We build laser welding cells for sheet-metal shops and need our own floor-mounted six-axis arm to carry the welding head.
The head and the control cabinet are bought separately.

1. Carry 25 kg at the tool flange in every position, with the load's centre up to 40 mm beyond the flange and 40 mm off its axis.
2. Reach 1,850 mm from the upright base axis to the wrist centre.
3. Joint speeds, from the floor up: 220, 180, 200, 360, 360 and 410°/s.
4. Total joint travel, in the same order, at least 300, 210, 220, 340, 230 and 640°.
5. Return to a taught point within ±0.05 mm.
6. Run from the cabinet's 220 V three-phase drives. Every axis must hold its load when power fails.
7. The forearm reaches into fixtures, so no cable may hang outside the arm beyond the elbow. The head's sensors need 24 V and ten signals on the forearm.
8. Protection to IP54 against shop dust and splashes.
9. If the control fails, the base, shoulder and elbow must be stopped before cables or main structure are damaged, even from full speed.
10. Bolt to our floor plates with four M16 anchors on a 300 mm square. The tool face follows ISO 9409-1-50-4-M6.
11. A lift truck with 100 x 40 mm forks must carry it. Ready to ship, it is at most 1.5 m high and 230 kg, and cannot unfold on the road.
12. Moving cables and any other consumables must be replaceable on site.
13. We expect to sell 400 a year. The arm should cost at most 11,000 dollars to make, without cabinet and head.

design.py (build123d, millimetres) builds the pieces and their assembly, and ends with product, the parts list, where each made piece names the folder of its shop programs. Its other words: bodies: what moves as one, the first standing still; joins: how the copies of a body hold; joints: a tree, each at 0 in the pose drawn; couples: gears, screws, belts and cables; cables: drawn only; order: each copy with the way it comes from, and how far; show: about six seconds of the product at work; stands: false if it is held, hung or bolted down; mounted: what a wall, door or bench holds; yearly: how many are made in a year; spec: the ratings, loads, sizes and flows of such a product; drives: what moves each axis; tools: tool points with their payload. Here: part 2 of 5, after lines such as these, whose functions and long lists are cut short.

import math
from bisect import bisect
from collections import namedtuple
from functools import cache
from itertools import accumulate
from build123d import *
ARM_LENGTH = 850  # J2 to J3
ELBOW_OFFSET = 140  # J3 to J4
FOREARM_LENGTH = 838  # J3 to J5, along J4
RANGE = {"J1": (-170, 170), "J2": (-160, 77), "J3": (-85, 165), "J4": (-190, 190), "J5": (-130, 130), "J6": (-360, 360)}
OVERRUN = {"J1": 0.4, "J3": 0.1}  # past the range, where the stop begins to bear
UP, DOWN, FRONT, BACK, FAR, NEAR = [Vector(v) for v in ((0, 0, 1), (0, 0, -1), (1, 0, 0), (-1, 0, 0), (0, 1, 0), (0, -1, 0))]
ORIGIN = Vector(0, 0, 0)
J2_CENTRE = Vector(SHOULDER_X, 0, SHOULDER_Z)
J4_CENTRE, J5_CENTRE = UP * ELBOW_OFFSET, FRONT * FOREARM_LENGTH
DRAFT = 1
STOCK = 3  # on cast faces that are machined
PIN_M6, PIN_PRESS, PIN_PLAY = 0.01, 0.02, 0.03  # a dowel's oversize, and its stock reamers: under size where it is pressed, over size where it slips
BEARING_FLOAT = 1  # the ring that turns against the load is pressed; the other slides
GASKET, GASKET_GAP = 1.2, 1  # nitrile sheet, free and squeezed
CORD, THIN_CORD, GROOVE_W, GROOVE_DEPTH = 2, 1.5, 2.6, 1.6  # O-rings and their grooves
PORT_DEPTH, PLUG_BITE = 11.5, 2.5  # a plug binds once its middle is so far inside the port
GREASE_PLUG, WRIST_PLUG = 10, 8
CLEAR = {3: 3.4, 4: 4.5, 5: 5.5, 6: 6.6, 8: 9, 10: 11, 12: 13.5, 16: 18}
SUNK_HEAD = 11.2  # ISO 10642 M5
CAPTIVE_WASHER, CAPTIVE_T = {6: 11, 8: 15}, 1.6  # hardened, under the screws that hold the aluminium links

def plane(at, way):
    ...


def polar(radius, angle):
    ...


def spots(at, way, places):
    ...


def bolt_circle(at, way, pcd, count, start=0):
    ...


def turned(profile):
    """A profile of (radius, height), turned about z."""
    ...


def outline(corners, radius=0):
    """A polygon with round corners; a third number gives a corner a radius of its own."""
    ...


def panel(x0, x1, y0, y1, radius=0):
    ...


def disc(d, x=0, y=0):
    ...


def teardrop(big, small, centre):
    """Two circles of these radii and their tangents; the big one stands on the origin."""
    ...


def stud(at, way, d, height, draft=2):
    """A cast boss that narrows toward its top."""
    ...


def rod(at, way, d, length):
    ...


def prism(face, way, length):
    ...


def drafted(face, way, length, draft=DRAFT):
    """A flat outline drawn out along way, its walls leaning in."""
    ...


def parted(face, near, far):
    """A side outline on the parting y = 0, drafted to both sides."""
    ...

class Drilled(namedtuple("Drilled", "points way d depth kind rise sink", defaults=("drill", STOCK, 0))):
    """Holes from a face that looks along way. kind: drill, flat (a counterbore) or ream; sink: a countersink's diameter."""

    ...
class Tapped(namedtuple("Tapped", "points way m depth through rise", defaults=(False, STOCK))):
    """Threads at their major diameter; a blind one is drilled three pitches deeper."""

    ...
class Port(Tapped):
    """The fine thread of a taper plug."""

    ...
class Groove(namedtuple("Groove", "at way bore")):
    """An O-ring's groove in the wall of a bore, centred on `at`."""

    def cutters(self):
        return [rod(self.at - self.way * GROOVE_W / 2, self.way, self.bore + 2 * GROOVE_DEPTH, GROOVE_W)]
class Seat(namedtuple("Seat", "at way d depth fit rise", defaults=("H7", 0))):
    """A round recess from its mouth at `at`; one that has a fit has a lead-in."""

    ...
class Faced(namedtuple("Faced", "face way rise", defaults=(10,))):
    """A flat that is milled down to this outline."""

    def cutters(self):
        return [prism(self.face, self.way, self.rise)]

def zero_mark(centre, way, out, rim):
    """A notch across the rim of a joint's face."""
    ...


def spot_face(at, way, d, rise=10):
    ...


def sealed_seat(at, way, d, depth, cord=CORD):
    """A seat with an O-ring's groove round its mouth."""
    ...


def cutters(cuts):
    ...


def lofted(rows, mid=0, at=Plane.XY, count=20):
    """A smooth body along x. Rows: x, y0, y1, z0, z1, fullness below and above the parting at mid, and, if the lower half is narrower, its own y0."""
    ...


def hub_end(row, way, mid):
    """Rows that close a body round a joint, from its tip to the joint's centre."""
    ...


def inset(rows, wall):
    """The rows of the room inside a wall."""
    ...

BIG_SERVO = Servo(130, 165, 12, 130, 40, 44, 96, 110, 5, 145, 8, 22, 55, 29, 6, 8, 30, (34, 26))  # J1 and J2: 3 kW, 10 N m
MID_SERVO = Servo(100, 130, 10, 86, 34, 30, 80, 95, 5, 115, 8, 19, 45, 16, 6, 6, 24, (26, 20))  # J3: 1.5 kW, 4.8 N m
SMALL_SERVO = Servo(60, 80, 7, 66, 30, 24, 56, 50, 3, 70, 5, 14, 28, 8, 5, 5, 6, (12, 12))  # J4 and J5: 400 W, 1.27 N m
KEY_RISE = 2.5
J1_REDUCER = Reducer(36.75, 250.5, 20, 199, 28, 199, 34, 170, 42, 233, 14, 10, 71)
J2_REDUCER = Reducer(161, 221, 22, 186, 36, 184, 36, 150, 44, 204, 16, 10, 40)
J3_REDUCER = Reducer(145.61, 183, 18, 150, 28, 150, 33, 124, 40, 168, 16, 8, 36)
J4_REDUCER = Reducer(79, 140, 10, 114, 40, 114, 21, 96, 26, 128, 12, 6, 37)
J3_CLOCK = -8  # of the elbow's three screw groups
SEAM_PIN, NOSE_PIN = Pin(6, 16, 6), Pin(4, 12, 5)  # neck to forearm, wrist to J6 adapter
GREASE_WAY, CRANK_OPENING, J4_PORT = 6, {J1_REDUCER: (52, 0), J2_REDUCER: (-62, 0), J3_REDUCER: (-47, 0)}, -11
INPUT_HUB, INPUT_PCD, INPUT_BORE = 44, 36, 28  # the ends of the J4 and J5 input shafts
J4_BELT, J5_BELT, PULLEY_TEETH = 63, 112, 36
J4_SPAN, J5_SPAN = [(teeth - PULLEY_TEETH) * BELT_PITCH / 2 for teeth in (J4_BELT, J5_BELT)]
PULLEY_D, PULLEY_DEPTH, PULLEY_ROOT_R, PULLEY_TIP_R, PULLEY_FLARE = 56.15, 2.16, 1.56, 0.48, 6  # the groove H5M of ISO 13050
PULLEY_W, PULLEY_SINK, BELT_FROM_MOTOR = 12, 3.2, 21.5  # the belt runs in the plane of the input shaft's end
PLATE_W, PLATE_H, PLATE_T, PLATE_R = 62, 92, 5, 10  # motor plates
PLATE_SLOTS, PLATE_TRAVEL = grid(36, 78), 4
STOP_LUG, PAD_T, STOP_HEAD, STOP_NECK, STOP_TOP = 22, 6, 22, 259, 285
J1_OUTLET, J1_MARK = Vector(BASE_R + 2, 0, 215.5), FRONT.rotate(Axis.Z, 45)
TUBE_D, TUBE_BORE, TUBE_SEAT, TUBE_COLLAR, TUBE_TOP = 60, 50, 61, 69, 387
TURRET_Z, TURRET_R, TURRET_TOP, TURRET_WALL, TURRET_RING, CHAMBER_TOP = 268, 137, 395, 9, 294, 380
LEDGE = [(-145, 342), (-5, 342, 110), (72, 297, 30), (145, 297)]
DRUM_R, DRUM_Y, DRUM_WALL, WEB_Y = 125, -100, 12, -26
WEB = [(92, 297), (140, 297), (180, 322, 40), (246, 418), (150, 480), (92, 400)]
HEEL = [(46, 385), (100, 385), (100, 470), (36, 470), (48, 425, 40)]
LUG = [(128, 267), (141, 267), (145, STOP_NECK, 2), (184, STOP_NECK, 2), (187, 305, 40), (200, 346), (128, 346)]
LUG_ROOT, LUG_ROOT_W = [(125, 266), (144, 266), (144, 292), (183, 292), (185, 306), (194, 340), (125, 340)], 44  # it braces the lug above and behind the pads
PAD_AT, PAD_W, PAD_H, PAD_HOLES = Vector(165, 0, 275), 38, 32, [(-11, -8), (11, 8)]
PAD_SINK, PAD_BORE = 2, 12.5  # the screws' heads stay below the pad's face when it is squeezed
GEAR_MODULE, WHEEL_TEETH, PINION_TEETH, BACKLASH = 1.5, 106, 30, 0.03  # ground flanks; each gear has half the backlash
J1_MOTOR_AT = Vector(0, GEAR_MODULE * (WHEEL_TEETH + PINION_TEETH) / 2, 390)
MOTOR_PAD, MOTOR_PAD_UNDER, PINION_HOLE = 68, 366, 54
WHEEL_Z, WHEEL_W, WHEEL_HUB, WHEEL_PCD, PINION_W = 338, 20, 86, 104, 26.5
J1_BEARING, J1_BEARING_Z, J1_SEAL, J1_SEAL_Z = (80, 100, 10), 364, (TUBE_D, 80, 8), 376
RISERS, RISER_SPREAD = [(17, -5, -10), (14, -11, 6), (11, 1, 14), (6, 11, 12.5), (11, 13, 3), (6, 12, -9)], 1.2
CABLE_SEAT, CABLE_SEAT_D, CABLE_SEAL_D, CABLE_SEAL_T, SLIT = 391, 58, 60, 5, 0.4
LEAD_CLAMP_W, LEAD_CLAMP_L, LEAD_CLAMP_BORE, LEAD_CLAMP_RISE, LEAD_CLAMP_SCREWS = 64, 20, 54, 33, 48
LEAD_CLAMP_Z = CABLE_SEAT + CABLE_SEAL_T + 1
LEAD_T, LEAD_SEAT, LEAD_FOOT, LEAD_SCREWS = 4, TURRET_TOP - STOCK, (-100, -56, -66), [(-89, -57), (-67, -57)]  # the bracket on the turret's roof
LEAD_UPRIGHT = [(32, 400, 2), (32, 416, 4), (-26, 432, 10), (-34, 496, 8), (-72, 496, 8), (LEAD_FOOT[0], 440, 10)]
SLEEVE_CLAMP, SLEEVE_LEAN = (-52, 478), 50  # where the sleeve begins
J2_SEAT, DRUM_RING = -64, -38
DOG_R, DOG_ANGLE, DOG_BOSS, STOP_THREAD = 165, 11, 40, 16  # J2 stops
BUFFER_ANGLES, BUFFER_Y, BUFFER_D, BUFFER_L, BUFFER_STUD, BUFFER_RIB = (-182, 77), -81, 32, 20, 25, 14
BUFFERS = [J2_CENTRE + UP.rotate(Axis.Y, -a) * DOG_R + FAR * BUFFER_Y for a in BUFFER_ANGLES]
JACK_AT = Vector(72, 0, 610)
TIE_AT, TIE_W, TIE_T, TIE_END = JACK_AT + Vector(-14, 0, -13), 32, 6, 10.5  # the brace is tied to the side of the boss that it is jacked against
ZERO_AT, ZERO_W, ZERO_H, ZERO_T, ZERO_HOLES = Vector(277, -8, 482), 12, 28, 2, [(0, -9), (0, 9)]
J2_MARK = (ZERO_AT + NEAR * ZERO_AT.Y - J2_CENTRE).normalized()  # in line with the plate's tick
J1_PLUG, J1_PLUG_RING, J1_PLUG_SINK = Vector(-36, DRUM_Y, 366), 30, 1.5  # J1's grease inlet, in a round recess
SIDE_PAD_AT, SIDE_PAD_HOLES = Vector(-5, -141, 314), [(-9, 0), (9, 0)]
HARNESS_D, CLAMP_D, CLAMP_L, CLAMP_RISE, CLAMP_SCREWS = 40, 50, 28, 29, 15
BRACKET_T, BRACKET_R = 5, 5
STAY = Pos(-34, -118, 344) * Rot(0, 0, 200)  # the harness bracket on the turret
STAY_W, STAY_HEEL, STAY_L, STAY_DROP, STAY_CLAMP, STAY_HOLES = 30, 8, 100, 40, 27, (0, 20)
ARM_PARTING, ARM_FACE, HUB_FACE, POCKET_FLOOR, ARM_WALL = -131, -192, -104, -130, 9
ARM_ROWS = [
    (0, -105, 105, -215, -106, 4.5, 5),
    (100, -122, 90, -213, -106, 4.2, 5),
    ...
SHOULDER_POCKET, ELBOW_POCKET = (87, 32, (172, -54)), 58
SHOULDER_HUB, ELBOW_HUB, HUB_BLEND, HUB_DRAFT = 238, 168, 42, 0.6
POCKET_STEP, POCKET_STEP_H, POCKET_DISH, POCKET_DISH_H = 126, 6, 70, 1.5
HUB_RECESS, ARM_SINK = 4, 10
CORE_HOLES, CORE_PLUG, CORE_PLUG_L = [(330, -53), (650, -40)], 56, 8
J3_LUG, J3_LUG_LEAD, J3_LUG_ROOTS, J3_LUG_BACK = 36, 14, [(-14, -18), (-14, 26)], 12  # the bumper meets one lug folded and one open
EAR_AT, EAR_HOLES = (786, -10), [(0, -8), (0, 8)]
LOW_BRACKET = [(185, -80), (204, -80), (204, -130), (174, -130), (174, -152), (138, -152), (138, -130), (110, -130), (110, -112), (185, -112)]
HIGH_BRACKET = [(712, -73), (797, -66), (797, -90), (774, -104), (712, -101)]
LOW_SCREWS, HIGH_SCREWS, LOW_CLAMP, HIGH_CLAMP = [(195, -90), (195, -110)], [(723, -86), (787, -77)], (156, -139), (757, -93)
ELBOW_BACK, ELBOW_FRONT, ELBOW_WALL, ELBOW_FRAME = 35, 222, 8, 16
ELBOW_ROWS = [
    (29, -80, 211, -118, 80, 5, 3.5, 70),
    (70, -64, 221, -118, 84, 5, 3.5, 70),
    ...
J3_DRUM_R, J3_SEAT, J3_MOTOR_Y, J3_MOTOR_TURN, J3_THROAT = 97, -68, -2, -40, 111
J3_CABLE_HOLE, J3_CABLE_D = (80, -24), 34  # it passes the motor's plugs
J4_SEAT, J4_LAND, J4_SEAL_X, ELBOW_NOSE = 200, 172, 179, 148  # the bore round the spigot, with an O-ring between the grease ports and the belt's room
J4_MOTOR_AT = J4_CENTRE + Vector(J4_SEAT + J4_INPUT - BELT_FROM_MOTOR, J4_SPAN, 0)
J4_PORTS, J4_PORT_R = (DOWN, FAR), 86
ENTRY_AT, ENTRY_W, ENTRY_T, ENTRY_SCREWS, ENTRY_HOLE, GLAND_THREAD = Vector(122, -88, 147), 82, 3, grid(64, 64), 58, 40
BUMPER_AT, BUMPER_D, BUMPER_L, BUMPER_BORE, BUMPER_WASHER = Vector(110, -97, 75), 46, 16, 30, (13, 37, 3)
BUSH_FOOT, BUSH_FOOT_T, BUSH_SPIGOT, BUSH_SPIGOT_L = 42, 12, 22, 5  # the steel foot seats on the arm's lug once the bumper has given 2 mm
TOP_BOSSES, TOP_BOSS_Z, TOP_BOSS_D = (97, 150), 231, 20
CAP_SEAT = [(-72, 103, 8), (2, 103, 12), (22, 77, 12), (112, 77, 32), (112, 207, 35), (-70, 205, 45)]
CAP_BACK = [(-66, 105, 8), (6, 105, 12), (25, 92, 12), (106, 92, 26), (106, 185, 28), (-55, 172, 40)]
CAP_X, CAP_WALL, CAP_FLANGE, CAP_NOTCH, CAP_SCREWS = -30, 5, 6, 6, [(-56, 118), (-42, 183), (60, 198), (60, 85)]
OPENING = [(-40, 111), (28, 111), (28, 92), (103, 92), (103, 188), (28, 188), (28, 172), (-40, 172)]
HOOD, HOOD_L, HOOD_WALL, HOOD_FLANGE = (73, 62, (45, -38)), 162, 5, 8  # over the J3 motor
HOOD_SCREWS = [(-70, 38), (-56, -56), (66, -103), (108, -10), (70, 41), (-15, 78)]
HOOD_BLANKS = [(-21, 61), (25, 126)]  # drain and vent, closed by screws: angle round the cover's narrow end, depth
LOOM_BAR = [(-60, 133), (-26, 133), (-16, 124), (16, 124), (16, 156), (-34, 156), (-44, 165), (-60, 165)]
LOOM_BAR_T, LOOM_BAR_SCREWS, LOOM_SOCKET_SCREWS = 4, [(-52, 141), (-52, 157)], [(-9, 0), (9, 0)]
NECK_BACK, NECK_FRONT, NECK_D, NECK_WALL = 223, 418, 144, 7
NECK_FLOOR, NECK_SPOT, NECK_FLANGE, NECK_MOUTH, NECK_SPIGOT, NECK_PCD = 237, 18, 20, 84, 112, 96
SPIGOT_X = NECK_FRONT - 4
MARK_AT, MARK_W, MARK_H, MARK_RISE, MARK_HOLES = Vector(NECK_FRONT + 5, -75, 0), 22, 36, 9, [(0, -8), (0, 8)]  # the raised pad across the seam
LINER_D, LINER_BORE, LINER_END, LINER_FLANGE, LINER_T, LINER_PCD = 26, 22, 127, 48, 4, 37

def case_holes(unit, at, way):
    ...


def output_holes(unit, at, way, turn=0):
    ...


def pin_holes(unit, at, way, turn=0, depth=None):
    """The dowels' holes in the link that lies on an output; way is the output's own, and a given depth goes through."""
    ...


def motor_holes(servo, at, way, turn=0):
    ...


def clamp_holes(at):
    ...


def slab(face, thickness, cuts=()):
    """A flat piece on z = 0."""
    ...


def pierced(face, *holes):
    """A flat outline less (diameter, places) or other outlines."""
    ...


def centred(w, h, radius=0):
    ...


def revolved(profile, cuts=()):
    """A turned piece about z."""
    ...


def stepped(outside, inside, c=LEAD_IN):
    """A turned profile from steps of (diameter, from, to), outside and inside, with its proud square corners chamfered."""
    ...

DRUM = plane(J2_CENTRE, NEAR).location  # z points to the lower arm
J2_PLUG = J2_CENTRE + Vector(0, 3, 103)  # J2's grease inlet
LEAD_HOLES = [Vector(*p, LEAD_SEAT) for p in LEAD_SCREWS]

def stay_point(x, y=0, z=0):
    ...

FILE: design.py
@cache
def turret_form():
    """The outside as cast; it parts on y = 0."""
    (post, ear), stay = BUFFERS, STAY.position
    with BuildPart() as form:
        add(rod(UP * (TURRET_Z - 10), UP, 2 * TURRET_R, TURRET_TOP - TURRET_Z + 20))
        add(parted(panel(-200, 200, TURRET_Z - STOCK - 1.5, TURRET_TOP), 200, 200), mode=Mode.INTERSECT)
        add(drafted(Plane.XZ.offset(-DRUM_Y) * outline([*LEDGE, (145, 410), (-145, 410)]), NEAR, 50, -2), mode=Mode.SUBTRACT)
        add(drafted(Plane.XZ.offset(-WEB_Y) * panel(HEEL[1][0], 170, LEDGE[-1][1] + 3, 420, 8), NEAR, 90, -DRAFT), mode=Mode.SUBTRACT)
        add(DRUM * turned([(0, -3), (DRUM_R - 3, -3), (DRUM_R, 0), (DRUM_R - 1.7, -DRUM_Y - 3), (DRUM_R - 4.7, -DRUM_Y), (0, -DRUM_Y)]))
        add(drafted(Plane.XZ * outline(WEB), NEAR, -WEB_Y + 1))
        add(drafted(Plane.XZ * outline(HEEL), NEAR, -DRUM_Y - 8))
        add(parted(outline(LUG), STOP_LUG / 2, STOP_LUG / 2))
        add(parted(outline(LUG_ROOT, 2), LUG_ROOT_W / 2, LUG_ROOT_W / 2))
        add(drafted(Plane.XZ * panel(-MOTOR_PAD, MOTOR_PAD, MOTOR_PAD_UNDER - 3, TURRET_TOP + 0.5, 3), FAR, J1_MOTOR_AT.Y + MOTOR_PAD))
        add(stud(Vector(post.X, -10, post.Z), NEAR, BUFFER_D + 2, -BUFFER_Y - 10))
        add(drafted(Plane.XZ.offset(10) * panel(HEEL[1][0] - 6, post.X, post.Z - BUFFER_RIB / 2 - 1, post.Z + BUFFER_RIB / 2 + 1), NEAR, -BUFFER_Y - 13))
        add(drafted(Plane.XZ * (Pos(ear.X, ear.Z) * teardrop(19, 16, (48, -12))), NEAR, -BUFFER_Y))
        add(parted(panel(TIE_AT.X - STOCK, JACK_AT.X + 14, JACK_AT.Z - 34, JACK_AT.Z + 2, 3), 16, 16))
        add(drafted(Plane.XZ * panel(ZERO_AT.X - 12, ZERO_AT.X + 2, ZERO_AT.Z - ZERO_H / 2 - 2, ZERO_AT.Z + ZERO_H / 2 + 2, 2), NEAR, 16))
        add(drafted(Plane.XZ.offset(-DRUM_Y - 5) * panel(stay.X - 36, stay.X + 18, stay.Z - 18, stay.Z + STOCK, 5), NEAR, 44))
        add(drafted(Plane.XZ.offset(125) * (Pos(SIDE_PAD_AT.X, SIDE_PAD_AT.Z) * centred(40, 20, 9)), NEAR, -SIDE_PAD_AT.Y - 125, 3))
    return form.part


@cache
def turret_rooms():
    """The gear chamber over the J1 reducer, and the room for the J2 reducer."""
    wall, spigot, seat = TURRET_R - TURRET_WALL, J1_REDUCER.spigot / 2 - STOCK, J1_BEARING[1] / 2
    with BuildPart() as chamber:
        add(turned([(0, TURRET_RING), (wall - 5, TURRET_RING), (wall, TURRET_RING + 5), (wall, CHAMBER_TOP - 5), (wall - 5, CHAMBER_TOP), (seat + 14, CHAMBER_TOP), (seat + 9, J1_BEARING_Z - 2 - STOCK), (0, J1_BEARING_Z - 2 - STOCK)]))
        add(prism(Pos(0, 0, TURRET_Z) * outline([(-150, DRUM_Y + TURRET_WALL), (HEEL[1][0] - TURRET_WALL, DRUM_Y + TURRET_WALL, 30), (HEEL[1][0] - TURRET_WALL, WEB_Y + TURRET_WALL, 10), (150, WEB_Y + TURRET_WALL), (150, 150), (-150, 150)]), UP, 150), mode=Mode.INTERSECT)
        add(rod(UP * (TURRET_RING + 2), UP, 2 * wall - 6, LEDGE[0][1] - TURRET_RING - 15) & prism(panel(-150, 5, -150, -20), UP, TURRET_TOP))
        add([stud(p, DOWN, 20, J1_MOTOR_AT.Z - MOTOR_PAD_UNDER) for p in motor_holes(BIG_SERVO, J1_MOTOR_AT, UP)] + [stud(p, DOWN, 14, 18) for p in LEAD_HOLES], mode=Mode.SUBTRACT)
        add(stud(J1_PLUG, FAR, 2 * GREASE_PLUG, J1_PLUG_SINK + PORT_DEPTH), mode=Mode.SUBTRACT)
        add(turned([(0, TURRET_Z - 10), (spigot, TURRET_Z - 10), (spigot, TURRET_RING + 1), (0, TURRET_RING + 1)]))
        add(turned([(0, TURRET_RING), (seat - STOCK, TURRET_RING), (seat - STOCK, J1_SEAL_Z - 5), (TUBE_D / 2 + 2.5, J1_SEAL_Z - 5), (TUBE_D / 2 + 2.5, TUBE_TOP + 1.5), (TUBE_BORE / 2 - STOCK, TUBE_TOP + 1.5), (TUBE_BORE / 2 - STOCK, TURRET_TOP + 5), (0, TURRET_TOP + 5)]))
    rim, spigot, wall = J2_REDUCER.d / 2 + 1.5 - STOCK, J2_REDUCER.spigot / 2 - STOCK, DRUM_R - DRUM_WALL
    with BuildPart() as drum:
        add(DRUM * turned([(0, -10), (20, -10), (20, DRUM_WALL), (wall - 6, DRUM_WALL), (wall, DRUM_WALL + 6), (wall, -DRUM_RING - 6), (wall - 6, -DRUM_RING), (spigot, -DRUM_RING), (spigot, STOCK - J2_SEAT), (rim, STOCK - J2_SEAT), (rim, 5 - DRUM_Y), (0, 5 - DRUM_Y)]))
        add([stud(p, NEAR, 20, 25) for p in motor_holes(BIG_SERVO, J2_CENTRE, FAR)], mode=Mode.SUBTRACT)
    return chamber.part, drum.part


J1_SEAT_AT, J2_SEAT_AT = UP * TURRET_Z, J2_CENTRE + FAR * J2_SEAT
PAD_SCREWS = {side: spots(PAD_AT + FAR * side * STOP_LUG / 2, FAR * side, [(x, y) for x, y in PAD_HOLES]) for side in (-1, 1)}
J2_PILOT = Seat(J2_CENTRE, FAR, BIG_SERVO.pilot, DRUM_WALL + 1)
CABLE_RECESS = spot_face(UP * CABLE_SEAT, UP, CABLE_SEAT_D, TURRET_TOP - CABLE_SEAT + 1)
TURRET_CUTS = [
    spot_face(J1_SEAT_AT, DOWN, 2 * TURRET_R + 6, 16),
    Seat(J1_SEAT_AT, DOWN, J1_REDUCER.spigot, J1_REDUCER.spigot_l + 2),
    spot_face(UP * (J1_BEARING_Z - 2), DOWN, J1_BEARING[1] + 22, 4),
    Seat(UP * (J1_BEARING_Z - 2), DOWN, J1_BEARING[1], J1_BEARING[2] + 2 + BEARING_FLOAT),
    Seat(UP * (J1_SEAL_Z - 2 + BEARING_FLOAT), DOWN, J1_BEARING[1] - 7, 2 - BEARING_FLOAT, False),
    Seat(UP * J1_SEAL_Z, DOWN, J1_SEAL[1], J1_SEAL[2]),
    Seat(UP * (TUBE_TOP + 1.5), DOWN, TUBE_BORE, TURRET_TOP - TUBE_TOP, False),
    CABLE_RECESS,
    Tapped(case_holes(J1_REDUCER, J1_SEAT_AT, DOWN), DOWN, J1_REDUCER.screw, 17.5),
    zero_mark(J1_SEAT_AT, DOWN, J1_MARK, TURRET_R + 2),
    Faced(Pos(J1_MOTOR_AT) * panel(-MOTOR_PAD - 3, MOTOR_PAD + 3, -MOTOR_PAD, MOTOR_PAD + 8, 11), UP),
    Seat(J1_MOTOR_AT, UP, BIG_SERVO.pilot, BIG_SERVO.pilot_h + 1),
    Seat(J1_MOTOR_AT + DOWN * (BIG_SERVO.pilot_h + 1), UP, PINION_HOLE, 25, False),
    Tapped(motor_holes(BIG_SERVO, J1_MOTOR_AT, UP), UP, 8, 15),
    Faced(Pos(STAY.position) * panel(-46, 30, -28, 18, 11), UP),
    Tapped([stay_point(x) for x in STAY_HOLES], UP, 5, 10.5),
    Drilled([JACK_AT], UP, 44, 0, "flat"),
    Faced(Plane.YZ.offset(TIE_AT.X) * panel(-28, 28, JACK_AT.Z - 25, JACK_AT.Z + 15, 11), BACK),
    Tapped([TIE_AT], BACK, 8, 15.5),
    Seat(J1_PLUG, NEAR, J1_PLUG_RING, J1_PLUG_SINK, False, 1),
    Port([J1_PLUG + FAR * J1_PLUG_SINK], NEAR, GREASE_PLUG, PORT_DEPTH, True),
    Faced(Pos(0, 0, LEAD_SEAT) * panel(LEAD_FOOT[0] - 6, LEAD_FOOT[1] + 6, LEAD_FOOT[2] - 6, 6 - LEAD_CLAMP_RISE, 11), UP),
    Tapped(LEAD_HOLES, UP, 5, 9.5),
    spot_face(J2_SEAT_AT, NEAR, J2_REDUCER.d + 3, J2_SEAT - DRUM_Y + 1),
    Seat(J2_SEAT_AT, NEAR, J2_REDUCER.spigot, J2_REDUCER.spigot_l + 1),
    Tapped(case_holes(J2_REDUCER, J2_SEAT_AT, NEAR), NEAR, 10, 15),
    Tapped(BUFFERS, NEAR, STOP_THREAD, BUFFER_STUD + 3),
    zero_mark(J2_CENTRE + FAR * DRUM_Y, NEAR, J2_MARK, DRUM_R - 4),
    Tapped(spots(SIDE_PAD_AT, NEAR, SIDE_PAD_HOLES), NEAR, 6, 10),
    *[Tapped(points, FAR * side, 5, STOP_LUG, True) for side, points in PAD_SCREWS.items()],
    spot_face(J2_CENTRE, FAR, BIG_SERVO.corner + 5),
    J2_PILOT,
    Tapped(motor_holes(BIG_SERVO, J2_CENTRE, FAR), FAR, 8, 15),
    Port([J2_PLUG], FAR, GREASE_PLUG, DRUM_WALL + 3, True),
    Faced(Plane.XZ.offset(-4) * panel(ZERO_AT.X, ZERO_AT.X + 26, ZERO_AT.Z - 32, ZERO_AT.Z + 32, 11), NEAR, 24),
    Tapped(spots(ZERO_AT, FRONT, ZERO_HOLES), FRONT, 3, 7),
]


def make_turret():
    with BuildPart() as turret:
        add(turret_form())
        add(turret_rooms(), mode=Mode.SUBTRACT)
        add(cutters(TURRET_CUTS), mode=Mode.SUBTRACT)
    return turret.part


def lead_disc(d, slit=0):
    """A disc with a hole for each lead through J1; slits to the rim let them in with their plugs on."""
    places = [(size, RISER_SPREAD * x, RISER_SPREAD * y) for size, x, y in RISERS]
    slits = [Pos(x, y) * Rot(0, 0, math.degrees(math.atan2(y, x))) * panel(0, d, -slit / 2, slit / 2) for size, x, y in places if slit]
    return pierced(disc(d), *[disc(*p) for p in places], *slits)


def make_cable_seal():
    """It closes the way out of the J1 tube against the weather. It lies on a shoulder under the lead clamp, and its bore squeezes the slits shut."""
    return slab(lead_disc(CABLE_SEAL_D, SLIT), CABLE_SEAL_T)


LEAD_BEND = LEAD_SEAT + 2 * LEAD_T  # where the upright begins
SLEEVE_WAY = UP.rotate(Axis.Y, -SLEEVE_LEAN)


def lead_upright():
    """The upright leg in x and z, with the holes of both clamps."""
    holes = [(s * LEAD_CLAMP_SCREWS / 2, LEAD_CLAMP_Z + LEAD_CLAMP_L / 2) for s in (-1, 1)]
    holes += [(SLEEVE_CLAMP[0] + s * SLEEVE_WAY.X * CLAMP_SCREWS / 2, SLEEVE_CLAMP[1] + s * SLEEVE_WAY.Z * CLAMP_SCREWS / 2) for s in (-1, 1)]
    return pierced(outline([(LEAD_FOOT[0], LEAD_BEND), *LEAD_UPRIGHT]), (CLEAR[5], holes))


def make_lead_bracket():
    (x0, x1, toe), t, face = LEAD_FOOT, LEAD_T, -LEAD_CLAMP_RISE
    foot = outline([(toe, LEAD_SEAT), (face, LEAD_SEAT, 2 * t), (face, LEAD_BEND + 1), (face - t, LEAD_BEND + 1), (face - t, LEAD_SEAT + t, t), (toe, LEAD_SEAT + t)])
    with BuildPart() as bracket:
        extrude(Plane.XZ.offset(-face) * lead_upright(), t, dir=NEAR)
        extrude(Plane.YZ.offset(x0) * foot, x1 - x0, dir=FRONT)
        add(Drilled([p + UP * t for p in LEAD_HOLES], UP, CLEAR[5], t + 1).cutters(), mode=Mode.SUBTRACT)
    return bracket.part


def involute(teeth):
    """A spur gear's outline, 20 degrees, with a tooth on +x."""
    pitch = GEAR_MODULE * teeth / 2
    base, root, tip = pitch * math.cos(math.radians(20)), pitch - 1.25 * GEAR_MODULE, pitch + GEAR_MODULE
    unwound = lambda r: math.tan(a := math.acos(min(base / r, 1))) - a
    half = lambda r: math.degrees((math.pi * GEAR_MODULE - 2 * BACKLASH) / (4 * pitch) + unwound(pitch) - unwound(r))
    edges, step = [], 360 / teeth
    for k in range(teeth):
        rise, fall = [[polar(r, k * step + s * half(r)) for r in (root, pitch, tip)] for s in (-1, 1)]
        edges += [Edge.make_three_point_arc(*rise), Edge.make_line(rise[2], fall[2]), Edge.make_three_point_arc(*fall[::-1]), Edge.make_line(fall[0], polar(root, (k + 1) * step - half(root)))]
    return Face(Wire(edges))


def keyway_top(servo):
    return servo.shaft / 2 + KEY_RISE + 0.3


def keyway(servo, z0, z1):
    return prism(Pos(0, 0, z0) * panel(0, keyway_top(servo), -servo.key / 2, servo.key / 2), UP, z1 - z0)


WHEEL_D, PINION_D = [GEAR_MODULE * (teeth + 2) for teeth in (WHEEL_TEETH, PINION_TEETH)]
J1_WHEEL = stepped([(WHEEL_D, 0, WHEEL_W), (WHEEL_HUB, WHEEL_W, J1_BEARING_Z - WHEEL_Z)], [(J1_BEARING[0], 0, J1_BEARING_Z - WHEEL_Z)])
WHEEL_SCREWS = bolt_circle(UP * WHEEL_W, UP, WHEEL_PCD, 6)
J1_WHEEL_CUTS = [Drilled(WHEEL_SCREWS, UP, CLEAR[5], WHEEL_W + 1, sink=SUNK_HEAD)]
J1_PINION = stepped([(PINION_D, 0, PINION_W)], [(BIG_SERVO.shaft, 0, PINION_W)])


def make_j1_wheel():
    with BuildPart() as wheel:
        add(revolved(J1_WHEEL, J1_WHEEL_CUTS))
        extrude(Pos(0, 0, -1) * involute(WHEEL_TEETH), 2 * WHEEL_W, dir=UP, mode=Mode.INTERSECT)
    return wheel.part


def make_j1_pinion():
    with BuildPart() as pinion:
        add(revolved(J1_PINION))
        extrude(Pos(0, 0, -1) * involute(PINION_TEETH), 2 * PINION_W, dir=UP, mode=Mode.INTERSECT)
        add(keyway(BIG_SERVO, -1, PINION_W + 1), mode=Mode.SUBTRACT)
    return pinion.part


STOP_PAD_CUTS = [
    Drilled(spots(UP * PAD_T, UP, PAD_HOLES), UP, PAD_BORE, PAD_SINK, "flat", 0.5),
    Drilled(spots(UP * (PAD_T - PAD_SINK), UP, PAD_HOLES), UP, CLEAR[5], PAD_T - PAD_SINK + 0.3, "flat", PAD_SINK, SUNK_HEAD),
]


def make_stop_pad():
    return slab(centred(PAD_W, PAD_H, 2), PAD_T, STOP_PAD_CUTS)


TICK_L, TICK_W, TICK_DEPTH = 8, 0.2, 0.3


def zero_plate_blank():
    return pierced(centred(ZERO_W, ZERO_H, 2), (CLEAR[3], ZERO_HOLES))


def make_zero_plate():
    return slab(zero_plate_blank(), ZERO_T, [Faced(Pos(0, 0, ZERO_T - TICK_DEPTH) * centred(TICK_L, TICK_W), UP)])


def make_turret_bracket():
    t, r = BRACKET_T, BRACKET_R
    section = outline([(-STAY_HEEL, 0), (STAY_L, 0, r), (STAY_L, -STAY_DROP), (STAY_L + t, -STAY_DROP), (STAY_L + t, t, r + t), (-STAY_HEEL, t)])
    with BuildPart() as bracket:
        extrude(Plane.XZ * section, STAY_W / 2, both=True)
        add(Drilled([Vector(x, 0, t) for x in STAY_HOLES], UP, CLEAR[5], t + 1).cutters(), mode=Mode.SUBTRACT)
        add(Drilled([Vector(STAY_L + t, s * CLAMP_SCREWS / 2, -STAY_CLAMP) for s in (-1, 1)], FRONT, CLEAR[5], t + 1).cutters(), mode=Mode.SUBTRACT)
    return bracket.part


# ================================================================ lower arm
DOG = polar(DOG_R, DOG_ANGLE)
J3_ON_ARM = FRONT * ARM_LENGTH
BRACKET_BOSSES = [Vector(*p, ARM_FACE) for p in HIGH_SCREWS]


def bumper_on_arm(angle):
    """Where the bumper's axis passes the arm at this angle of J3."""
    return J3_ON_ARM + Vector(BUMPER_AT.Z, BUMPER_AT.X).rotate(Axis.Z, -angle)


J3_STOPS = [bumper_on_arm(end + math.copysign(OVERRUN["J3"], end)) for end in RANGE["J3"]]
J3_LUGS = [bumper_on_arm(end + math.copysign(J3_LUG_LEAD, end)) for end in RANGE["J3"]]
ARM_OUTLETS = [Vector(CRANK_OPENING[J2_REDUCER]), J3_ON_ARM + Vector(CRANK_OPENING[J3_REDUCER]).rotate(Axis.Z, J3_CLOCK)]


def stop_lugs():
    """Each has a round seat that the bumper fills."""
    plans = [Pos(p + UP * ARM_PARTING) * teardrop(J3_LUG / 2, J3_LUG / 2 + 2, root) for p, root in zip(J3_LUGS, J3_LUG_ROOTS)]
    return [drafted(plan, UP, HUB_FACE + STOCK - ARM_PARTING, 2).fuse(drafted(plan, DOWN, J3_LUG_BACK, 30)) for plan in plans]


def shoulder_pocket(wider=0):
    big, small, centre = SHOULDER_POCKET
    return teardrop(big + wider, small + wider, centre)


@cache
def arm_form():
    """The outside as cast, with both screw pockets; it parts on ARM_PARTING."""
    rows = hub_end(ARM_ROWS[0], -1, ARM_PARTING) + ARM_ROWS + hub_end(ARM_ROWS[-1], 1, ARM_PARTING)[::-1]
    floor, rise = POCKET_FLOOR - 2, HUB_FACE + STOCK - ARM_PARTING
    with BuildPart() as form:
        add(lofted(rows, ARM_PARTING, count=48))
        split(bisect_by=Plane.XY.offset(ARM_FACE), keep=Keep.TOP)
        for at, r in ((ORIGIN, SHOULDER_HUB / 2), (J3_ON_ARM, ELBOW_HUB / 2)):
            add(Pos(at + UP * ARM_PARTING) * turned([(0, -HUB_BLEND), (0.72 * r, -HUB_BLEND), (r + HUB_DRAFT, 0), (r, rise), (0, rise)]))
        add([stud(Vector(*DOG, ARM_PARTING), UP, DOG_BOSS, rise), *stop_lugs()])
        add([stud(Vector(*p, ARM_PARTING), UP, CORE_PLUG + 16, rise) for p in CORE_HOLES])
        add([stud(Vector(p.X, p.Y, ARM_PARTING - 5), DOWN, 16, ARM_PARTING - 5 - ARM_FACE, 1.5) for p in BRACKET_BOSSES])
        add(drafted(Pos(*EAR_AT, ARM_FACE + 25) * centred(20, 36, 9), DOWN, 25, 2))
        step = drafted(Pos(0, 0, floor + 1) * panel(POCKET_STEP, 2 * POCKET_STEP, -POCKET_STEP, POCKET_STEP), DOWN, POCKET_STEP_H + 1, 10)
        add(drafted(Pos(0, 0, floor) * shoulder_pocket(-2), DOWN, 70, -2).cut(step), mode=Mode.SUBTRACT)
        add(drafted(Pos(ARM_LENGTH, 0, floor) * disc(2 * ELBOW_POCKET - 2), DOWN, 70, -1.5), mode=Mode.SUBTRACT)
    return form.part

@cache
def arm_room():
    big, small, (x, y) = SHOULDER_POCKET
    with BuildPart() as room:
        add(lofted(inset([(*r[:3], max(r[3], ARM_FACE), *r[4:]) for r in ARM_ROWS[1:-1]], ARM_WALL), ARM_PARTING))
        add(prism(Pos(0, 0, ARM_FACE) * shoulder_pocket(ARM_WALL), UP, 100), mode=Mode.SUBTRACT)
        add(prism(Pos(0, 0, ARM_FACE) * panel(0, x + small + 5, -160, y, 8), UP, 100), mode=Mode.SUBTRACT)
        add(stud(Vector(*DOG, HUB_FACE), DOWN, DOG_BOSS - 4, 42), mode=Mode.SUBTRACT)
        add([rod(Vector(*p, ARM_PARTING), UP, CORE_PLUG - 2 * STOCK, 40) for p in CORE_HOLES])
    return room.part


def on_arm(places, z):
    return [Vector(*p, z) for p in places]


J2_ARM_SCREWS = output_holes(J2_REDUCER, UP * (POCKET_FLOOR + ARM_SINK), UP)
J3_ARM_SCREWS = output_holes(J3_REDUCER, J3_ON_ARM + UP * (POCKET_FLOOR + ARM_SINK), UP, J3_CLOCK)
DOG_THREAD = Tapped(on_arm([DOG], HUB_FACE), UP, STOP_THREAD, BUFFER_STUD + 3)
ARM_CUTS = [
    *[spot_face(Vector(*p, HUB_FACE), UP, d) for p, d in (((0, 0), SHOULDER_HUB + 6), ((ARM_LENGTH, 0), ELBOW_HUB + 6), (DOG, DOG_BOSS + 6), *[(p, CORE_PLUG + 22) for p in CORE_HOLES])],
    *[spot_face(p + Vector(*root, 0) / 2 + UP * HUB_FACE, UP, 2 * J3_LUG + 2) for p, root in zip(J3_LUGS, J3_LUG_ROOTS)],
    *[Seat(p + UP * HUB_FACE, UP, BUMPER_D, HUB_FACE - ARM_PARTING + J3_LUG_BACK, False, 1) for p in J3_STOPS],
    Seat(UP * HUB_FACE, UP, J2_REDUCER.output, HUB_RECESS),
    Seat(J3_ON_ARM + UP * HUB_FACE, UP, J3_REDUCER.output, HUB_RECESS),
    *[Seat(Vector(*p, HUB_FACE), UP, CORE_PLUG, CORE_PLUG_L) for p in CORE_HOLES],
    Drilled([Vector(p.X, p.Y, HUB_FACE - HUB_RECESS) for p in J2_ARM_SCREWS + J3_ARM_SCREWS], UP, CLEAR[8], 25),
    pin_holes(J2_REDUCER, UP * (HUB_FACE - HUB_RECESS), DOWN),
    pin_holes(J3_REDUCER, J3_ON_ARM + UP * (HUB_FACE - HUB_RECESS), DOWN, -J3_CLOCK),
    zero_mark(UP * HUB_FACE, UP, Vector(J2_MARK.Z, J2_MARK.X), SHOULDER_HUB / 2),
    zero_mark(J3_ON_ARM + UP * HUB_FACE, UP, NEAR, ELBOW_HUB / 2),
    DOG_THREAD,
    spot_face(UP * POCKET_FLOOR, DOWN, 152, 3),
    Seat(UP * POCKET_FLOOR, DOWN, POCKET_DISH, POCKET_DISH_H, False),
    spot_face(J3_ON_ARM + UP * POCKET_FLOOR, DOWN, 2 * ELBOW_POCKET - 4, 3),
    Drilled([p + DOWN * ARM_SINK for p in J2_ARM_SCREWS + J3_ARM_SCREWS], DOWN, CAPTIVE_WASHER[8] + 1, ARM_SINK, "flat", 1),
    Port([p + UP * (HUB_FACE - HUB_RECESS) for p in ARM_OUTLETS], UP, GREASE_PLUG, HUB_FACE - HUB_RECESS - POCKET_FLOOR + 2, True),
    Tapped(on_arm(LOW_SCREWS + HIGH_SCREWS, ARM_FACE), DOWN, 5, 10.5),
    Tapped(spots(Vector(*EAR_AT, ARM_FACE), DOWN, EAR_HOLES), DOWN, 6, 10),
]


def make_lower_arm():
    with BuildPart() as arm:
        add(arm_form())
        add(arm_room(), mode=Mode.SUBTRACT)
        add(cutters(ARM_CUTS), mode=Mode.SUBTRACT)
    return arm.part


def make_shoulder_bracket():
    return slab(pierced(outline(LOW_BRACKET, 3), (CLEAR[5], LOW_SCREWS + clamp_holes(LOW_CLAMP))), BRACKET_T)


def make_elbow_bracket():
    return slab(pierced(outline(HIGH_BRACKET, 5), (CLEAR[5], HIGH_SCREWS + clamp_holes(HIGH_CLAMP))), BRACKET_T)


# ================================================================ elbow
J3_SEAT_AT, J3_MOTOR_AT, J4_SEAT_AT = FAR * J3_SEAT, FAR * J3_MOTOR_Y, J4_CENTRE + FRONT * J4_SEAT
J4_PLATE_SEAT = J4_MOTOR_AT + FRONT * PLATE_T
J4_PLUGS = [(J4_SEAT_AT + FRONT * J4_PORT + way * J4_PORT_R, way) for way in J4_PORTS]
HOOD_BOSSES = [Vector(x, J3_MOTOR_Y, z) for x, z in HOOD_SCREWS]
LOOM_BAR_HOLES = [Vector(ELBOW_BACK, y, z) for y, z in LOOM_BAR_SCREWS]
CAP_HOLES = [Vector(ELBOW_BACK, y, z) for y, z in CAP_SCREWS]


def hood_outline(wider=0):
    big, small, centre = HOOD
    return teardrop(big + wider, small + wider, centre)


def hood_flange():
    with BuildSketch() as flange:
        add(hood_outline(1))
        add([disc(20, *p) for p in HOOD_SCREWS])
    return flange.face()


def elbow_ends():
    """The drafted stock on the elbow's two end faces."""
    return parted(panel(ELBOW_BACK - STOCK - 1.5, ELBOW_FRONT + STOCK + 1, -200, 300), 130, 130)


@cache
def elbow_form():
    """The outside as cast; it parts on y = 0."""
    with BuildPart() as form:
        add(lofted(ELBOW_ROWS, at=Plane.XZ, count=24))
        add(elbow_ends(), mode=Mode.INTERSECT)
        add(plane(ORIGIN, NEAR).location * turned([(0, 0), (J3_DRUM_R + 2, 0), (J3_DRUM_R + 0.3, -DRUM_Y - 3), (J3_DRUM_R - 2, -DRUM_Y), (0, -DRUM_Y)]))
        add(drafted(Plane.XZ * hood_outline(1), NEAR, 12, 3))
        add([stud(Vector(p.X, 0, p.Z), NEAR, 19, 20) for p in HOOD_BOSSES])
        add(drafted(Plane.XZ.offset(30) * (Pos(ENTRY_AT.X, ENTRY_AT.Z) * centred(ENTRY_W + 5, ENTRY_W + 5, 7)), NEAR, STOCK - ENTRY_AT.Y - 30, 1.5))
        add(stud(Vector(BUMPER_AT.X, -60, BUMPER_AT.Z), NEAR, BUSH_FOOT, STOCK - BUMPER_AT.Y - 60, 7))
        add([stud(Vector(x, 0, TOP_BOSS_Z - 16), UP, TOP_BOSS_D, 16 + 2, 8) for x in TOP_BOSSES])
        add([stud(p - way * 16, way, 2 * GREASE_PLUG, 16, 8) for p, way in J4_PLUGS])
    return form.part


@cache
def elbow_rooms():
    """The hollow for the J4 drive and the cables, and the room for the J3 reducer."""
    rows = inset(ELBOW_ROWS, ELBOW_WALL)
    share = (ELBOW_BACK + ELBOW_FRAME - rows[0][0]) / (rows[1][0] - rows[0][0])  # the hollow starts behind the frame, and draws in with the outside
    rows = [[a + share * (b - a) for a, b in zip(*rows[:2])], *rows[1:7]]
    ledge = J4_PLATE_SEAT.X - STOCK
    with BuildPart() as room:
        add(lofted(rows, ELBOW_WALL + 1, Plane.XZ, 16))
        split(bisect_by=Plane.YZ.offset(J4_LAND), keep=Keep.BOTTOM)
        add(rod(FAR * 5, NEAR, J3_THROAT + 2 * ELBOW_WALL + 3, 100), mode=Mode.SUBTRACT)
        add(rod(NEAR * 32, NEAR, 2 * J3_DRUM_R, 100), mode=Mode.SUBTRACT)
        add([prism(Plane.YZ.offset(ledge) * panel(J4_SPAN - 26, 130, *sorted(ELBOW_OFFSET + s * z for z in (33, 90)), 4), FRONT, 18) for s in (-1, 1)], mode=Mode.SUBTRACT)
        add([rod(Vector(x, 0, TOP_BOSS_Z), DOWN, TOP_BOSS_D - 4, 19) for x in TOP_BOSSES] + [rod(BUMPER_AT, FAR, 30, 42), *[rod(p, NEAR, 16, 18) for p in HOOD_BOSSES[3:5]]], mode=Mode.SUBTRACT)
        add([rod(p, FAR, 12, 16) for p in spots(ENTRY_AT, NEAR, ENTRY_SCREWS) if p.Z < ENTRY_AT.Z], mode=Mode.SUBTRACT)
        add(prism(Plane.YZ.offset(ELBOW_BACK - 10) * outline(OPENING, 5), FRONT, ELBOW_FRAME + 14))
        body, rim = J4_REDUCER.spigot / 2 - STOCK, J4_REDUCER.d / 2 + 0.5 - STOCK
        add(plane(J4_CENTRE, FRONT).location * turned([(0, 160), (body, 160), (body, J4_SEAT + STOCK), (rim, J4_SEAT + STOCK), (rim, ELBOW_FRONT + 10), (0, ELBOW_FRONT + 10)]))
        add(rod(ENTRY_AT + NEAR * 10, FAR, ENTRY_HOLE, 50))
    rim, spigot, floor = J3_REDUCER.d / 2 + 1.5 - STOCK, J3_REDUCER.spigot / 2 - STOCK, -J3_SEAT - J3_REDUCER.spigot_l - 2
    wall, along = J3_DRUM_R - ELBOW_WALL, plane(ORIGIN, NEAR).location
    with BuildPart() as drum:
        add(along * turned([(0, 14), (wall - 5, 14), (wall, 19), (wall, floor - 2), (wall - 5, floor + 3), (0, floor + 3)]))
        add(prism(Plane.XZ * panel(ELBOW_BACK + 7, 100, -100, 100), NEAR, 60), mode=Mode.SUBTRACT)
        add(along * turned([(0, -5), (38, -5), (38, 16), (J3_THROAT / 2, 22), (J3_THROAT / 2, floor), (spigot, floor), (spigot, STOCK - J3_SEAT), (rim, STOCK - J3_SEAT), (rim, 5 - DRUM_Y), (0, 5 - DRUM_Y)]))
        add([stud(p, NEAR, 17, 25) for p in motor_holes(MID_SERVO, J3_MOTOR_AT, FAR, -J3_MOTOR_TURN)] + [stud(p, NEAR, 14, 20) for p in HOOD_BOSSES], mode=Mode.SUBTRACT)
    return room.part, drum.part


J3_PLUG = J3_MOTOR_AT + FRONT.rotate(Axis.Y, 180 - J3_MOTOR_TURN) * 60  # the grease inlet, beside the motor
J3_MOTOR_GROOVE, J3_PILOT = sealed_seat(J3_MOTOR_AT, FAR, MID_SERVO.pilot, 19, THIN_CORD)  # the motor's flange is too narrow for a groove
ELBOW_CUTS = [
    spot_face(J3_SEAT_AT, NEAR, J3_REDUCER.d + 2, J3_SEAT - DRUM_Y + 1),
    Seat(J3_SEAT_AT, NEAR, J3_REDUCER.spigot, J3_REDUCER.spigot_l + 1),
    Tapped(case_holes(J3_REDUCER, J3_SEAT_AT, NEAR), NEAR, J3_REDUCER.screw, 18.5),
    zero_mark(FAR * DRUM_Y, NEAR, BACK, J3_DRUM_R),
    spot_face(BUMPER_AT, NEAR, BUMPER_D + 2),
    Seat(BUMPER_AT, NEAR, BUSH_SPIGOT, BUSH_SPIGOT_L + 0.5),
    Tapped([BUMPER_AT + FAR * (BUSH_SPIGOT_L + 0.5)], NEAR, 12, 26.5),
    Faced(plane(ENTRY_AT, NEAR) * centred(ENTRY_W + 10, ENTRY_W + 10, 11), NEAR),
    Tapped(spots(ENTRY_AT, NEAR, ENTRY_SCREWS), NEAR, 5, 9.5),
    Faced(Plane.XZ.offset(-J3_MOTOR_Y) * hood_outline(1.5), FAR, 3),
    Drilled(HOOD_BOSSES, FAR, 22, 0, "flat"),
    J3_MOTOR_GROOVE,
    J3_PILOT,
    Tapped(motor_holes(MID_SERVO, J3_MOTOR_AT, FAR, -J3_MOTOR_TURN), FAR, 8, 17),
    Port([J3_PLUG], FAR, GREASE_PLUG, 12, True),
    Tapped(HOOD_BOSSES, FAR, 5, 12),
    Drilled([Vector(J3_CABLE_HOLE[0], J3_MOTOR_Y, J3_CABLE_HOLE[1])], FAR, J3_CABLE_D, ELBOW_WALL + 2, "flat"),
    spot_face(J4_CENTRE + FRONT * ELBOW_FRONT, FRONT, ELBOW_NOSE + 10),
    spot_face(J4_SEAT_AT, FRONT, J4_REDUCER.d + 1, ELBOW_FRONT - J4_SEAT),
    Seat(J4_SEAT_AT, FRONT, J4_REDUCER.spigot, J4_SEAT - J4_LAND + 2),
    Groove(J4_CENTRE + FRONT * J4_SEAL_X, FRONT, J4_REDUCER.spigot),
    Tapped(case_holes(J4_REDUCER, J4_SEAT_AT, FRONT), FRONT, J4_REDUCER.screw, 16.5),
    zero_mark(J4_CENTRE + FRONT * ELBOW_FRONT, FRONT, FAR, ELBOW_NOSE / 2),
    Faced(Plane.YZ.offset(ELBOW_BACK) * outline([(-92, 101), (6, 101), (6, 68), (128, 68), (128, 224), (-92, 224)], 11), BACK),
    Tapped(CAP_HOLES + LOOM_BAR_HOLES, BACK, 5, 10.5),
    Faced(plane(J4_PLATE_SEAT, FRONT) * centred(PLATE_W + PLATE_TRAVEL + 2, PLATE_H + 2, PLATE_R + 0.5), BACK, STOCK + 1),
    Tapped(spots(J4_PLATE_SEAT, BACK, PLATE_SLOTS), BACK, 4, 8.5),
    Drilled([Vector(x, 0, TOP_BOSS_Z) for x in TOP_BOSSES], UP, TOP_BOSS_D + 4, 0, "flat"),
    Tapped([Vector(x, 0, TOP_BOSS_Z) for x in TOP_BOSSES], UP, 6, 11),
]
J4_PORT_CUTS = [cut for p, way in J4_PLUGS for cut in (Drilled([p], way, GREASE_WAY, J4_PORT_R - J4_REDUCER.spigot / 2 + 1), Port([p], way, GREASE_PLUG, PORT_DEPTH))]


def make_elbow():
    with BuildPart() as elbow:
        add(elbow_form())
        add(elbow_rooms(), mode=Mode.SUBTRACT)
        add(cutters(ELBOW_CUTS + J4_PORT_CUTS), mode=Mode.SUBTRACT)
    return elbow.part


CAP_FACE = ELBOW_BACK - GASKET_GAP


def cap_section(corners, x, wall=0):
    wire = outline(corners).outer_wire()
    return Plane.YZ.offset(x) * Face(wire.offset_2d(-wall) if wall else wire)


def notch(y, z, x, radius):
    """Open to the outside; it takes a screw's head."""
    out = math.degrees(math.atan2(z - ELBOW_OFFSET, min(y + 10, 0)))
    return Plane.YZ.offset(x) * (Pos(y, z) * teardrop(radius, radius + 3, polar(24, out)))


@cache
def elbow_cover_form():
    """The outside as cast; it draws along x."""
    with BuildPart() as form:
        loft([cap_section(CAP_SEAT, CAP_FACE + STOCK), cap_section(CAP_BACK, CAP_X)], ruled=True)
        chamfer(form.faces().sort_by(Axis.X)[0].edges(), 3)
        add([drafted(notch(y, z, CAP_FACE - CAP_FLANGE - 2, CAP_NOTCH), BACK, 70, -DRAFT) for y, z in CAP_SCREWS], mode=Mode.SUBTRACT)
    return form.part


@cache
def elbow_cover_room():
    with BuildPart() as room:
        loft([cap_section(CAP_SEAT, CAP_FACE + STOCK + 1, CAP_WALL + 0.5), cap_section(CAP_BACK, CAP_X + CAP_WALL, CAP_WALL)], ruled=True)
        add([prism(notch(y, z, CAP_X, CAP_NOTCH + CAP_WALL), FRONT, 80) for y, z in CAP_SCREWS], mode=Mode.SUBTRACT)
    return room.part


ELBOW_COVER_CUTS = [
    Faced(Plane.YZ.offset(CAP_FACE) * panel(-80, 120, 70, 215, 11), FRONT),
    Drilled([p + BACK * GASKET_GAP for p in CAP_HOLES], FRONT, CLEAR[5], CAP_FLANGE + 3),
    Drilled([p + BACK * (GASKET_GAP + CAP_FLANGE) for p in CAP_HOLES], BACK, 10, 0, "flat"),
]


def make_elbow_cover():
    with BuildPart() as cover:
        add(elbow_cover_form())
        add(elbow_cover_room(), mode=Mode.SUBTRACT)
        add(cutters(ELBOW_COVER_CUTS), mode=Mode.SUBTRACT)
    return cover.part


def make_elbow_gasket():
    (y, low), (_, high) = LOOM_BAR[0], LOOM_BAR[-1]
    return slab(pierced(outline(CAP_SEAT), outline(OPENING, 5), panel(y - 1.5, 0, low - 1.5, high + 1.5, 3), (CLEAR[5], CAP_SCREWS)), GASKET)


def make_loom_bar():
    return slab(pierced(outline(LOOM_BAR, 3), (CLEAR[5], LOOM_BAR_SCREWS), (CLEAR[4], [(y, ELBOW_OFFSET + z) for y, z in LOOM_SOCKET_SCREWS])), LOOM_BAR_T)


@cache
def motor_cover_form():
    """A deep cup over the J3 motor and its plugs; its flange is z = 0 and it draws toward -z."""
    with BuildPart() as form:
        add(drafted(Pos(0, 0, STOCK) * hood_outline(), DOWN, HOOD_L + STOCK))
        fillet(form.faces().sort_by(Axis.Z)[0].edges(), 10)
        add([stud(Vector(*p, STOCK), DOWN, 19, HOOD_FLANGE + STOCK) for p in HOOD_SCREWS])
    return form.part


@cache
def motor_cover_room():
    with BuildPart() as room:
        add(drafted(Pos(0, 0, STOCK) * hood_outline(-HOOD_WALL), DOWN, HOOD_L + STOCK - HOOD_WALL))
        fillet(room.faces().sort_by(Axis.Z)[0].edges(), 5)
    return room.part


def hood_blank(angle, depth):
    """A place on the cover's drafted wall, and the way that it looks."""
    big, small, centre = HOOD
    out, lean = Vector(polar(1, angle)), math.tan(math.radians(DRAFT))
    return Vector(*centre, -depth) + out * (small - (depth + STOCK) * lean), (out + DOWN * lean).normalized()


HOOD_VENTS = [hood_blank(*place) for place in HOOD_BLANKS]
MOTOR_COVER_CUTS = [
    Faced(hood_outline(22), UP),
    Drilled([Vector(p) for p in HOOD_SCREWS], UP, CLEAR[5], HOOD_FLANGE + 1),
    *[Tapped([p], way, 5, HOOD_WALL, True) for p, way in HOOD_VENTS],
]


def make_motor_cover():
    with BuildPart() as cover:
        add(motor_cover_form())
        add(motor_cover_room(), mode=Mode.SUBTRACT)
        add(cutters(MOTOR_COVER_CUTS), mode=Mode.SUBTRACT)
    return cover.part


def make_motor_gasket():
    return slab(pierced(hood_flange(), hood_outline(-HOOD_WALL), (CLEAR[5], HOOD_SCREWS)), GASKET)


def make_harness_plate():
    return slab(pierced(centred(ENTRY_W, ENTRY_W, 4), (CLEAR[5], ENTRY_SCREWS), disc(GLAND_THREAD + 0.5)), ENTRY_T)


def make_harness_gasket():
    return slab(pierced(centred(ENTRY_W, ENTRY_W, 4), (CLEAR[5], ENTRY_SCREWS), disc(ENTRY_HOLE)), GASKET)


BUMPER = stepped([(BUMPER_D, 0, BUMPER_L)], [(BUMPER_BORE, 0, BUMPER_L)], 1.5)
BUSH_TOP = BUSH_FOOT_T + BUMPER_L
BUMPER_BUSH = stepped([(BUSH_SPIGOT - 0.03, -BUSH_SPIGOT_L, 0), (BUSH_FOOT, 0, BUSH_FOOT_T), (BUMPER_BORE - 0.1, BUSH_FOOT_T, BUSH_TOP)], [(CLEAR[12], -BUSH_SPIGOT_L, BUSH_TOP)])


def make_bumper():
    return revolved(BUMPER)


def make_bumper_bush():
    return revolved(BUMPER_BUSH)


MOTOR_PLATE_CUTS = [Seat(UP * PLATE_T, UP, SMALL_SERVO.pilot, PLATE_T + 1), Tapped(motor_holes(SMALL_SERVO, UP * PLATE_T, UP), UP, 5, PLATE_T, True)]


def motor_plate_blank():
    slots = [Pos(x - PLATE_TRAVEL / 2, y) * teardrop(CLEAR[4] / 2, CLEAR[4] / 2, (PLATE_TRAVEL, 0)) for x, y in PLATE_SLOTS]
    return pierced(centred(PLATE_W, PLATE_H, PLATE_R), disc(SMALL_SERVO.pilot - 2), *slots)


def make_motor_plate():
    return slab(motor_plate_blank(), PLATE_T, MOTOR_PLATE_CUTS)


def groove_flank(cutter=0):
    """From the root of a groove on +x to the land: the root arc's end, the flank's end, the middle and the end of the tip arc; with a cutter's radius, the path of its centre."""
    centre, across, along = Vector(PULLEY_D / 2 - PULLEY_DEPTH + PULLEY_ROOT_R, 0), Vector(polar(1, 90 + PULLEY_FLARE)), Vector(polar(1, PULLEY_FLARE))
    foot = centre + across * (PULLEY_ROOT_R + PULLEY_TIP_R)
    tip = foot + along * (math.sqrt(foot.dot(along) ** 2 - foot.length**2 + (PULLEY_D / 2 - PULLEY_TIP_R) ** 2) - foot.dot(along))
    ways = (-across, (tip.normalized() - across).normalized(), tip.normalized())
    return [centre + across * (PULLEY_ROOT_R - cutter), *[tip + way * (PULLEY_TIP_R + cutter) for way in ways]]


@cache
def pulley_teeth():
    """The toothed outline, with a land on +x."""
    step, upper, edges = 360 / PULLEY_TEETH, groove_flank(), []
    lower = [Vector(p.X, -p.Y) for p in upper[::-1]]
    groove = [*lower, Vector(PULLEY_D / 2 - PULLEY_DEPTH, 0), *upper, Vector(polar(PULLEY_D / 2, step / 2)), lower[0].rotate(Axis.Z, step)]
    for k in range(PULLEY_TEETH):
        p = [q.rotate(Axis.Z, (k + 0.5) * step) for q in groove]
        edges += [Edge.make_three_point_arc(*p[i : i + 3]) for i in (0, 3, 6, 8)] + [Edge.make_line(*p[i : i + 2]) for i in (2, 5)]
    return Face(Wire(edges))


def pulley_blank(d):
    return stepped([(d, -PULLEY_W / 2, PULLEY_W / 2)], [(INPUT_HUB, -PULLEY_W / 2, 0), (INPUT_BORE, 0, PULLEY_W / 2)], 0.3)


PULLEY_SCREWS = bolt_circle(UP * PULLEY_W / 2, UP, INPUT_PCD, 6)
PULLEY_CUTS = [Drilled(PULLEY_SCREWS, UP, CLEAR[3], PULLEY_W / 2 + 1), Drilled(PULLEY_SCREWS, UP, 6, PULLEY_SINK, "flat")]


def make_reducer_pulley():
    with BuildPart() as pulley:
        add(revolved(pulley_blank(PULLEY_D + 2), PULLEY_CUTS))
        extrude(pulley_teeth(), PULLEY_W, both=True, mode=Mode.INTERSECT)
    return pulley.part


# ================================================================ neck and forearm
J4_OUTPUT_X = J4_SEAT + J4_REDUCER.output_h


def mark_pad():
    return drafted(Plane.XZ.offset(-MARK_AT.Y - MARK_RISE) * (Pos(MARK_AT.X, 0) * centred(MARK_W, MARK_H, 5)), NEAR, MARK_RISE, 5)


@cache
def neck_form():
    with BuildPart() as form:
        add([rod(FRONT * (NECK_BACK - 10), FRONT, NECK_D, NECK_FRONT - NECK_BACK + 20), mark_pad()])
        add(parted(panel(NECK_BACK - STOCK - 0.5, NECK_FRONT + STOCK + 0.5, -100, 100), 100, 100), mode=Mode.INTERSECT)
    return form.part


def neck_room():
    r, floor, flange, hole = NECK_D / 2 - NECK_WALL, NECK_FLOOR + 2, NECK_FRONT - NECK_FLANGE, LINER_D / 2 - STOCK
    profile = [(0, NECK_BACK - 10), (hole, NECK_BACK - 10), (hole, floor), (r - 6, floor), (r, floor + 6), (r, flange - 10), (r - 10, flange), (NECK_MOUTH / 2, flange), (NECK_MOUTH / 2, NECK_FRONT + 10), (0, NECK_FRONT + 10)]
    return plane(ORIGIN, FRONT).location * turned(profile)


NECK_TOP_SCREWS = lambda x: bolt_circle(FRONT * x, FRONT, NECK_PCD, 8, 22.5)
LINER_SCREWS = lambda x: bolt_circle(FRONT * x, FRONT, LINER_PCD, 3)
SEAM_PIN_AT = Vector(SPIGOT_X, NECK_PCD / 2, 0)
NECK_CUTS = [
    spot_face(FRONT * NECK_BACK, BACK, NECK_D + 4),
    Seat(FRONT * NECK_BACK, BACK, J4_REDUCER.output, J4_OUTPUT_X - NECK_BACK),
    Seat(FRONT * J4_OUTPUT_X, BACK, LINER_D, NECK_FLOOR - J4_OUTPUT_X + STOCK),
    Drilled(output_holes(J4_REDUCER, FRONT * J4_OUTPUT_X, BACK), BACK, CLEAR[8], NECK_FLOOR - J4_OUTPUT_X + STOCK),
    pin_holes(J4_REDUCER, FRONT * J4_OUTPUT_X, FRONT, depth=NECK_FLOOR - J4_OUTPUT_X + STOCK),
    zero_mark(FRONT * NECK_BACK, BACK, FAR, NECK_D / 2),
    Tapped(LINER_SCREWS(J4_OUTPUT_X), BACK, 4, NECK_FLOOR - J4_OUTPUT_X, True),
    spot_face(FRONT * NECK_FRONT, FRONT, NECK_D + 12),
    *sealed_seat(FRONT * NECK_FRONT, FRONT, NECK_SPIGOT, NECK_FRONT - SPIGOT_X),
    Tapped(NECK_TOP_SCREWS(SPIGOT_X), FRONT, 6, SPIGOT_X - NECK_FRONT + NECK_FLANGE, True),
    Drilled([SEAM_PIN_AT], FRONT, SEAM_PIN.d - PIN_PRESS, SPIGOT_X - NECK_FRONT + NECK_FLANGE + 1, "ream"),
    Drilled(output_holes(J4_REDUCER, FRONT * NECK_FLOOR, FRONT) + pin_holes(J4_REDUCER, FRONT * NECK_FLOOR, FRONT).points, FRONT, NECK_SPOT, 0, "flat"),
    Drilled([FRONT * NECK_FLOOR], FRONT, LINER_FLANGE + 2, 0, "flat"),
]


def make_neck():
    with BuildPart() as neck:
        add(neck_form())
        add(neck_room(), mode=Mode.SUBTRACT)
        add(cutters(NECK_CUTS), mode=Mode.SUBTRACT)
    return neck.part


LINER = stepped([(LINER_D - 0.1, LINER_END, NECK_FLOOR), (LINER_FLANGE, NECK_FLOOR, NECK_FLOOR + LINER_T)], [(LINER_BORE, LINER_END, NECK_FLOOR + LINER_T)])
LINER_CUTS = [Drilled(bolt_circle(UP * (NECK_FLOOR + LINER_T), UP, LINER_PCD, 3), UP, CLEAR[4], LINER_T + 1)]


def make_j4_cable_tube():
    return revolved(LINER, LINER_CUTS)


def stadium(x, radius, corner):
    """From x to round the wrist centre."""
    with BuildSketch() as sketch:
        with BuildLine():
            Polyline((FOREARM_LENGTH, radius), (x, radius), (x, -radius), (FOREARM_LENGTH, -radius))
            ThreePointArc((FOREARM_LENGTH, -radius), (FOREARM_LENGTH + radius, 0), (FOREARM_LENGTH, radius))
        make_face()
        fillet(sketch.vertices().group_by(Axis.X)[0], corner)
    return sketch.face()
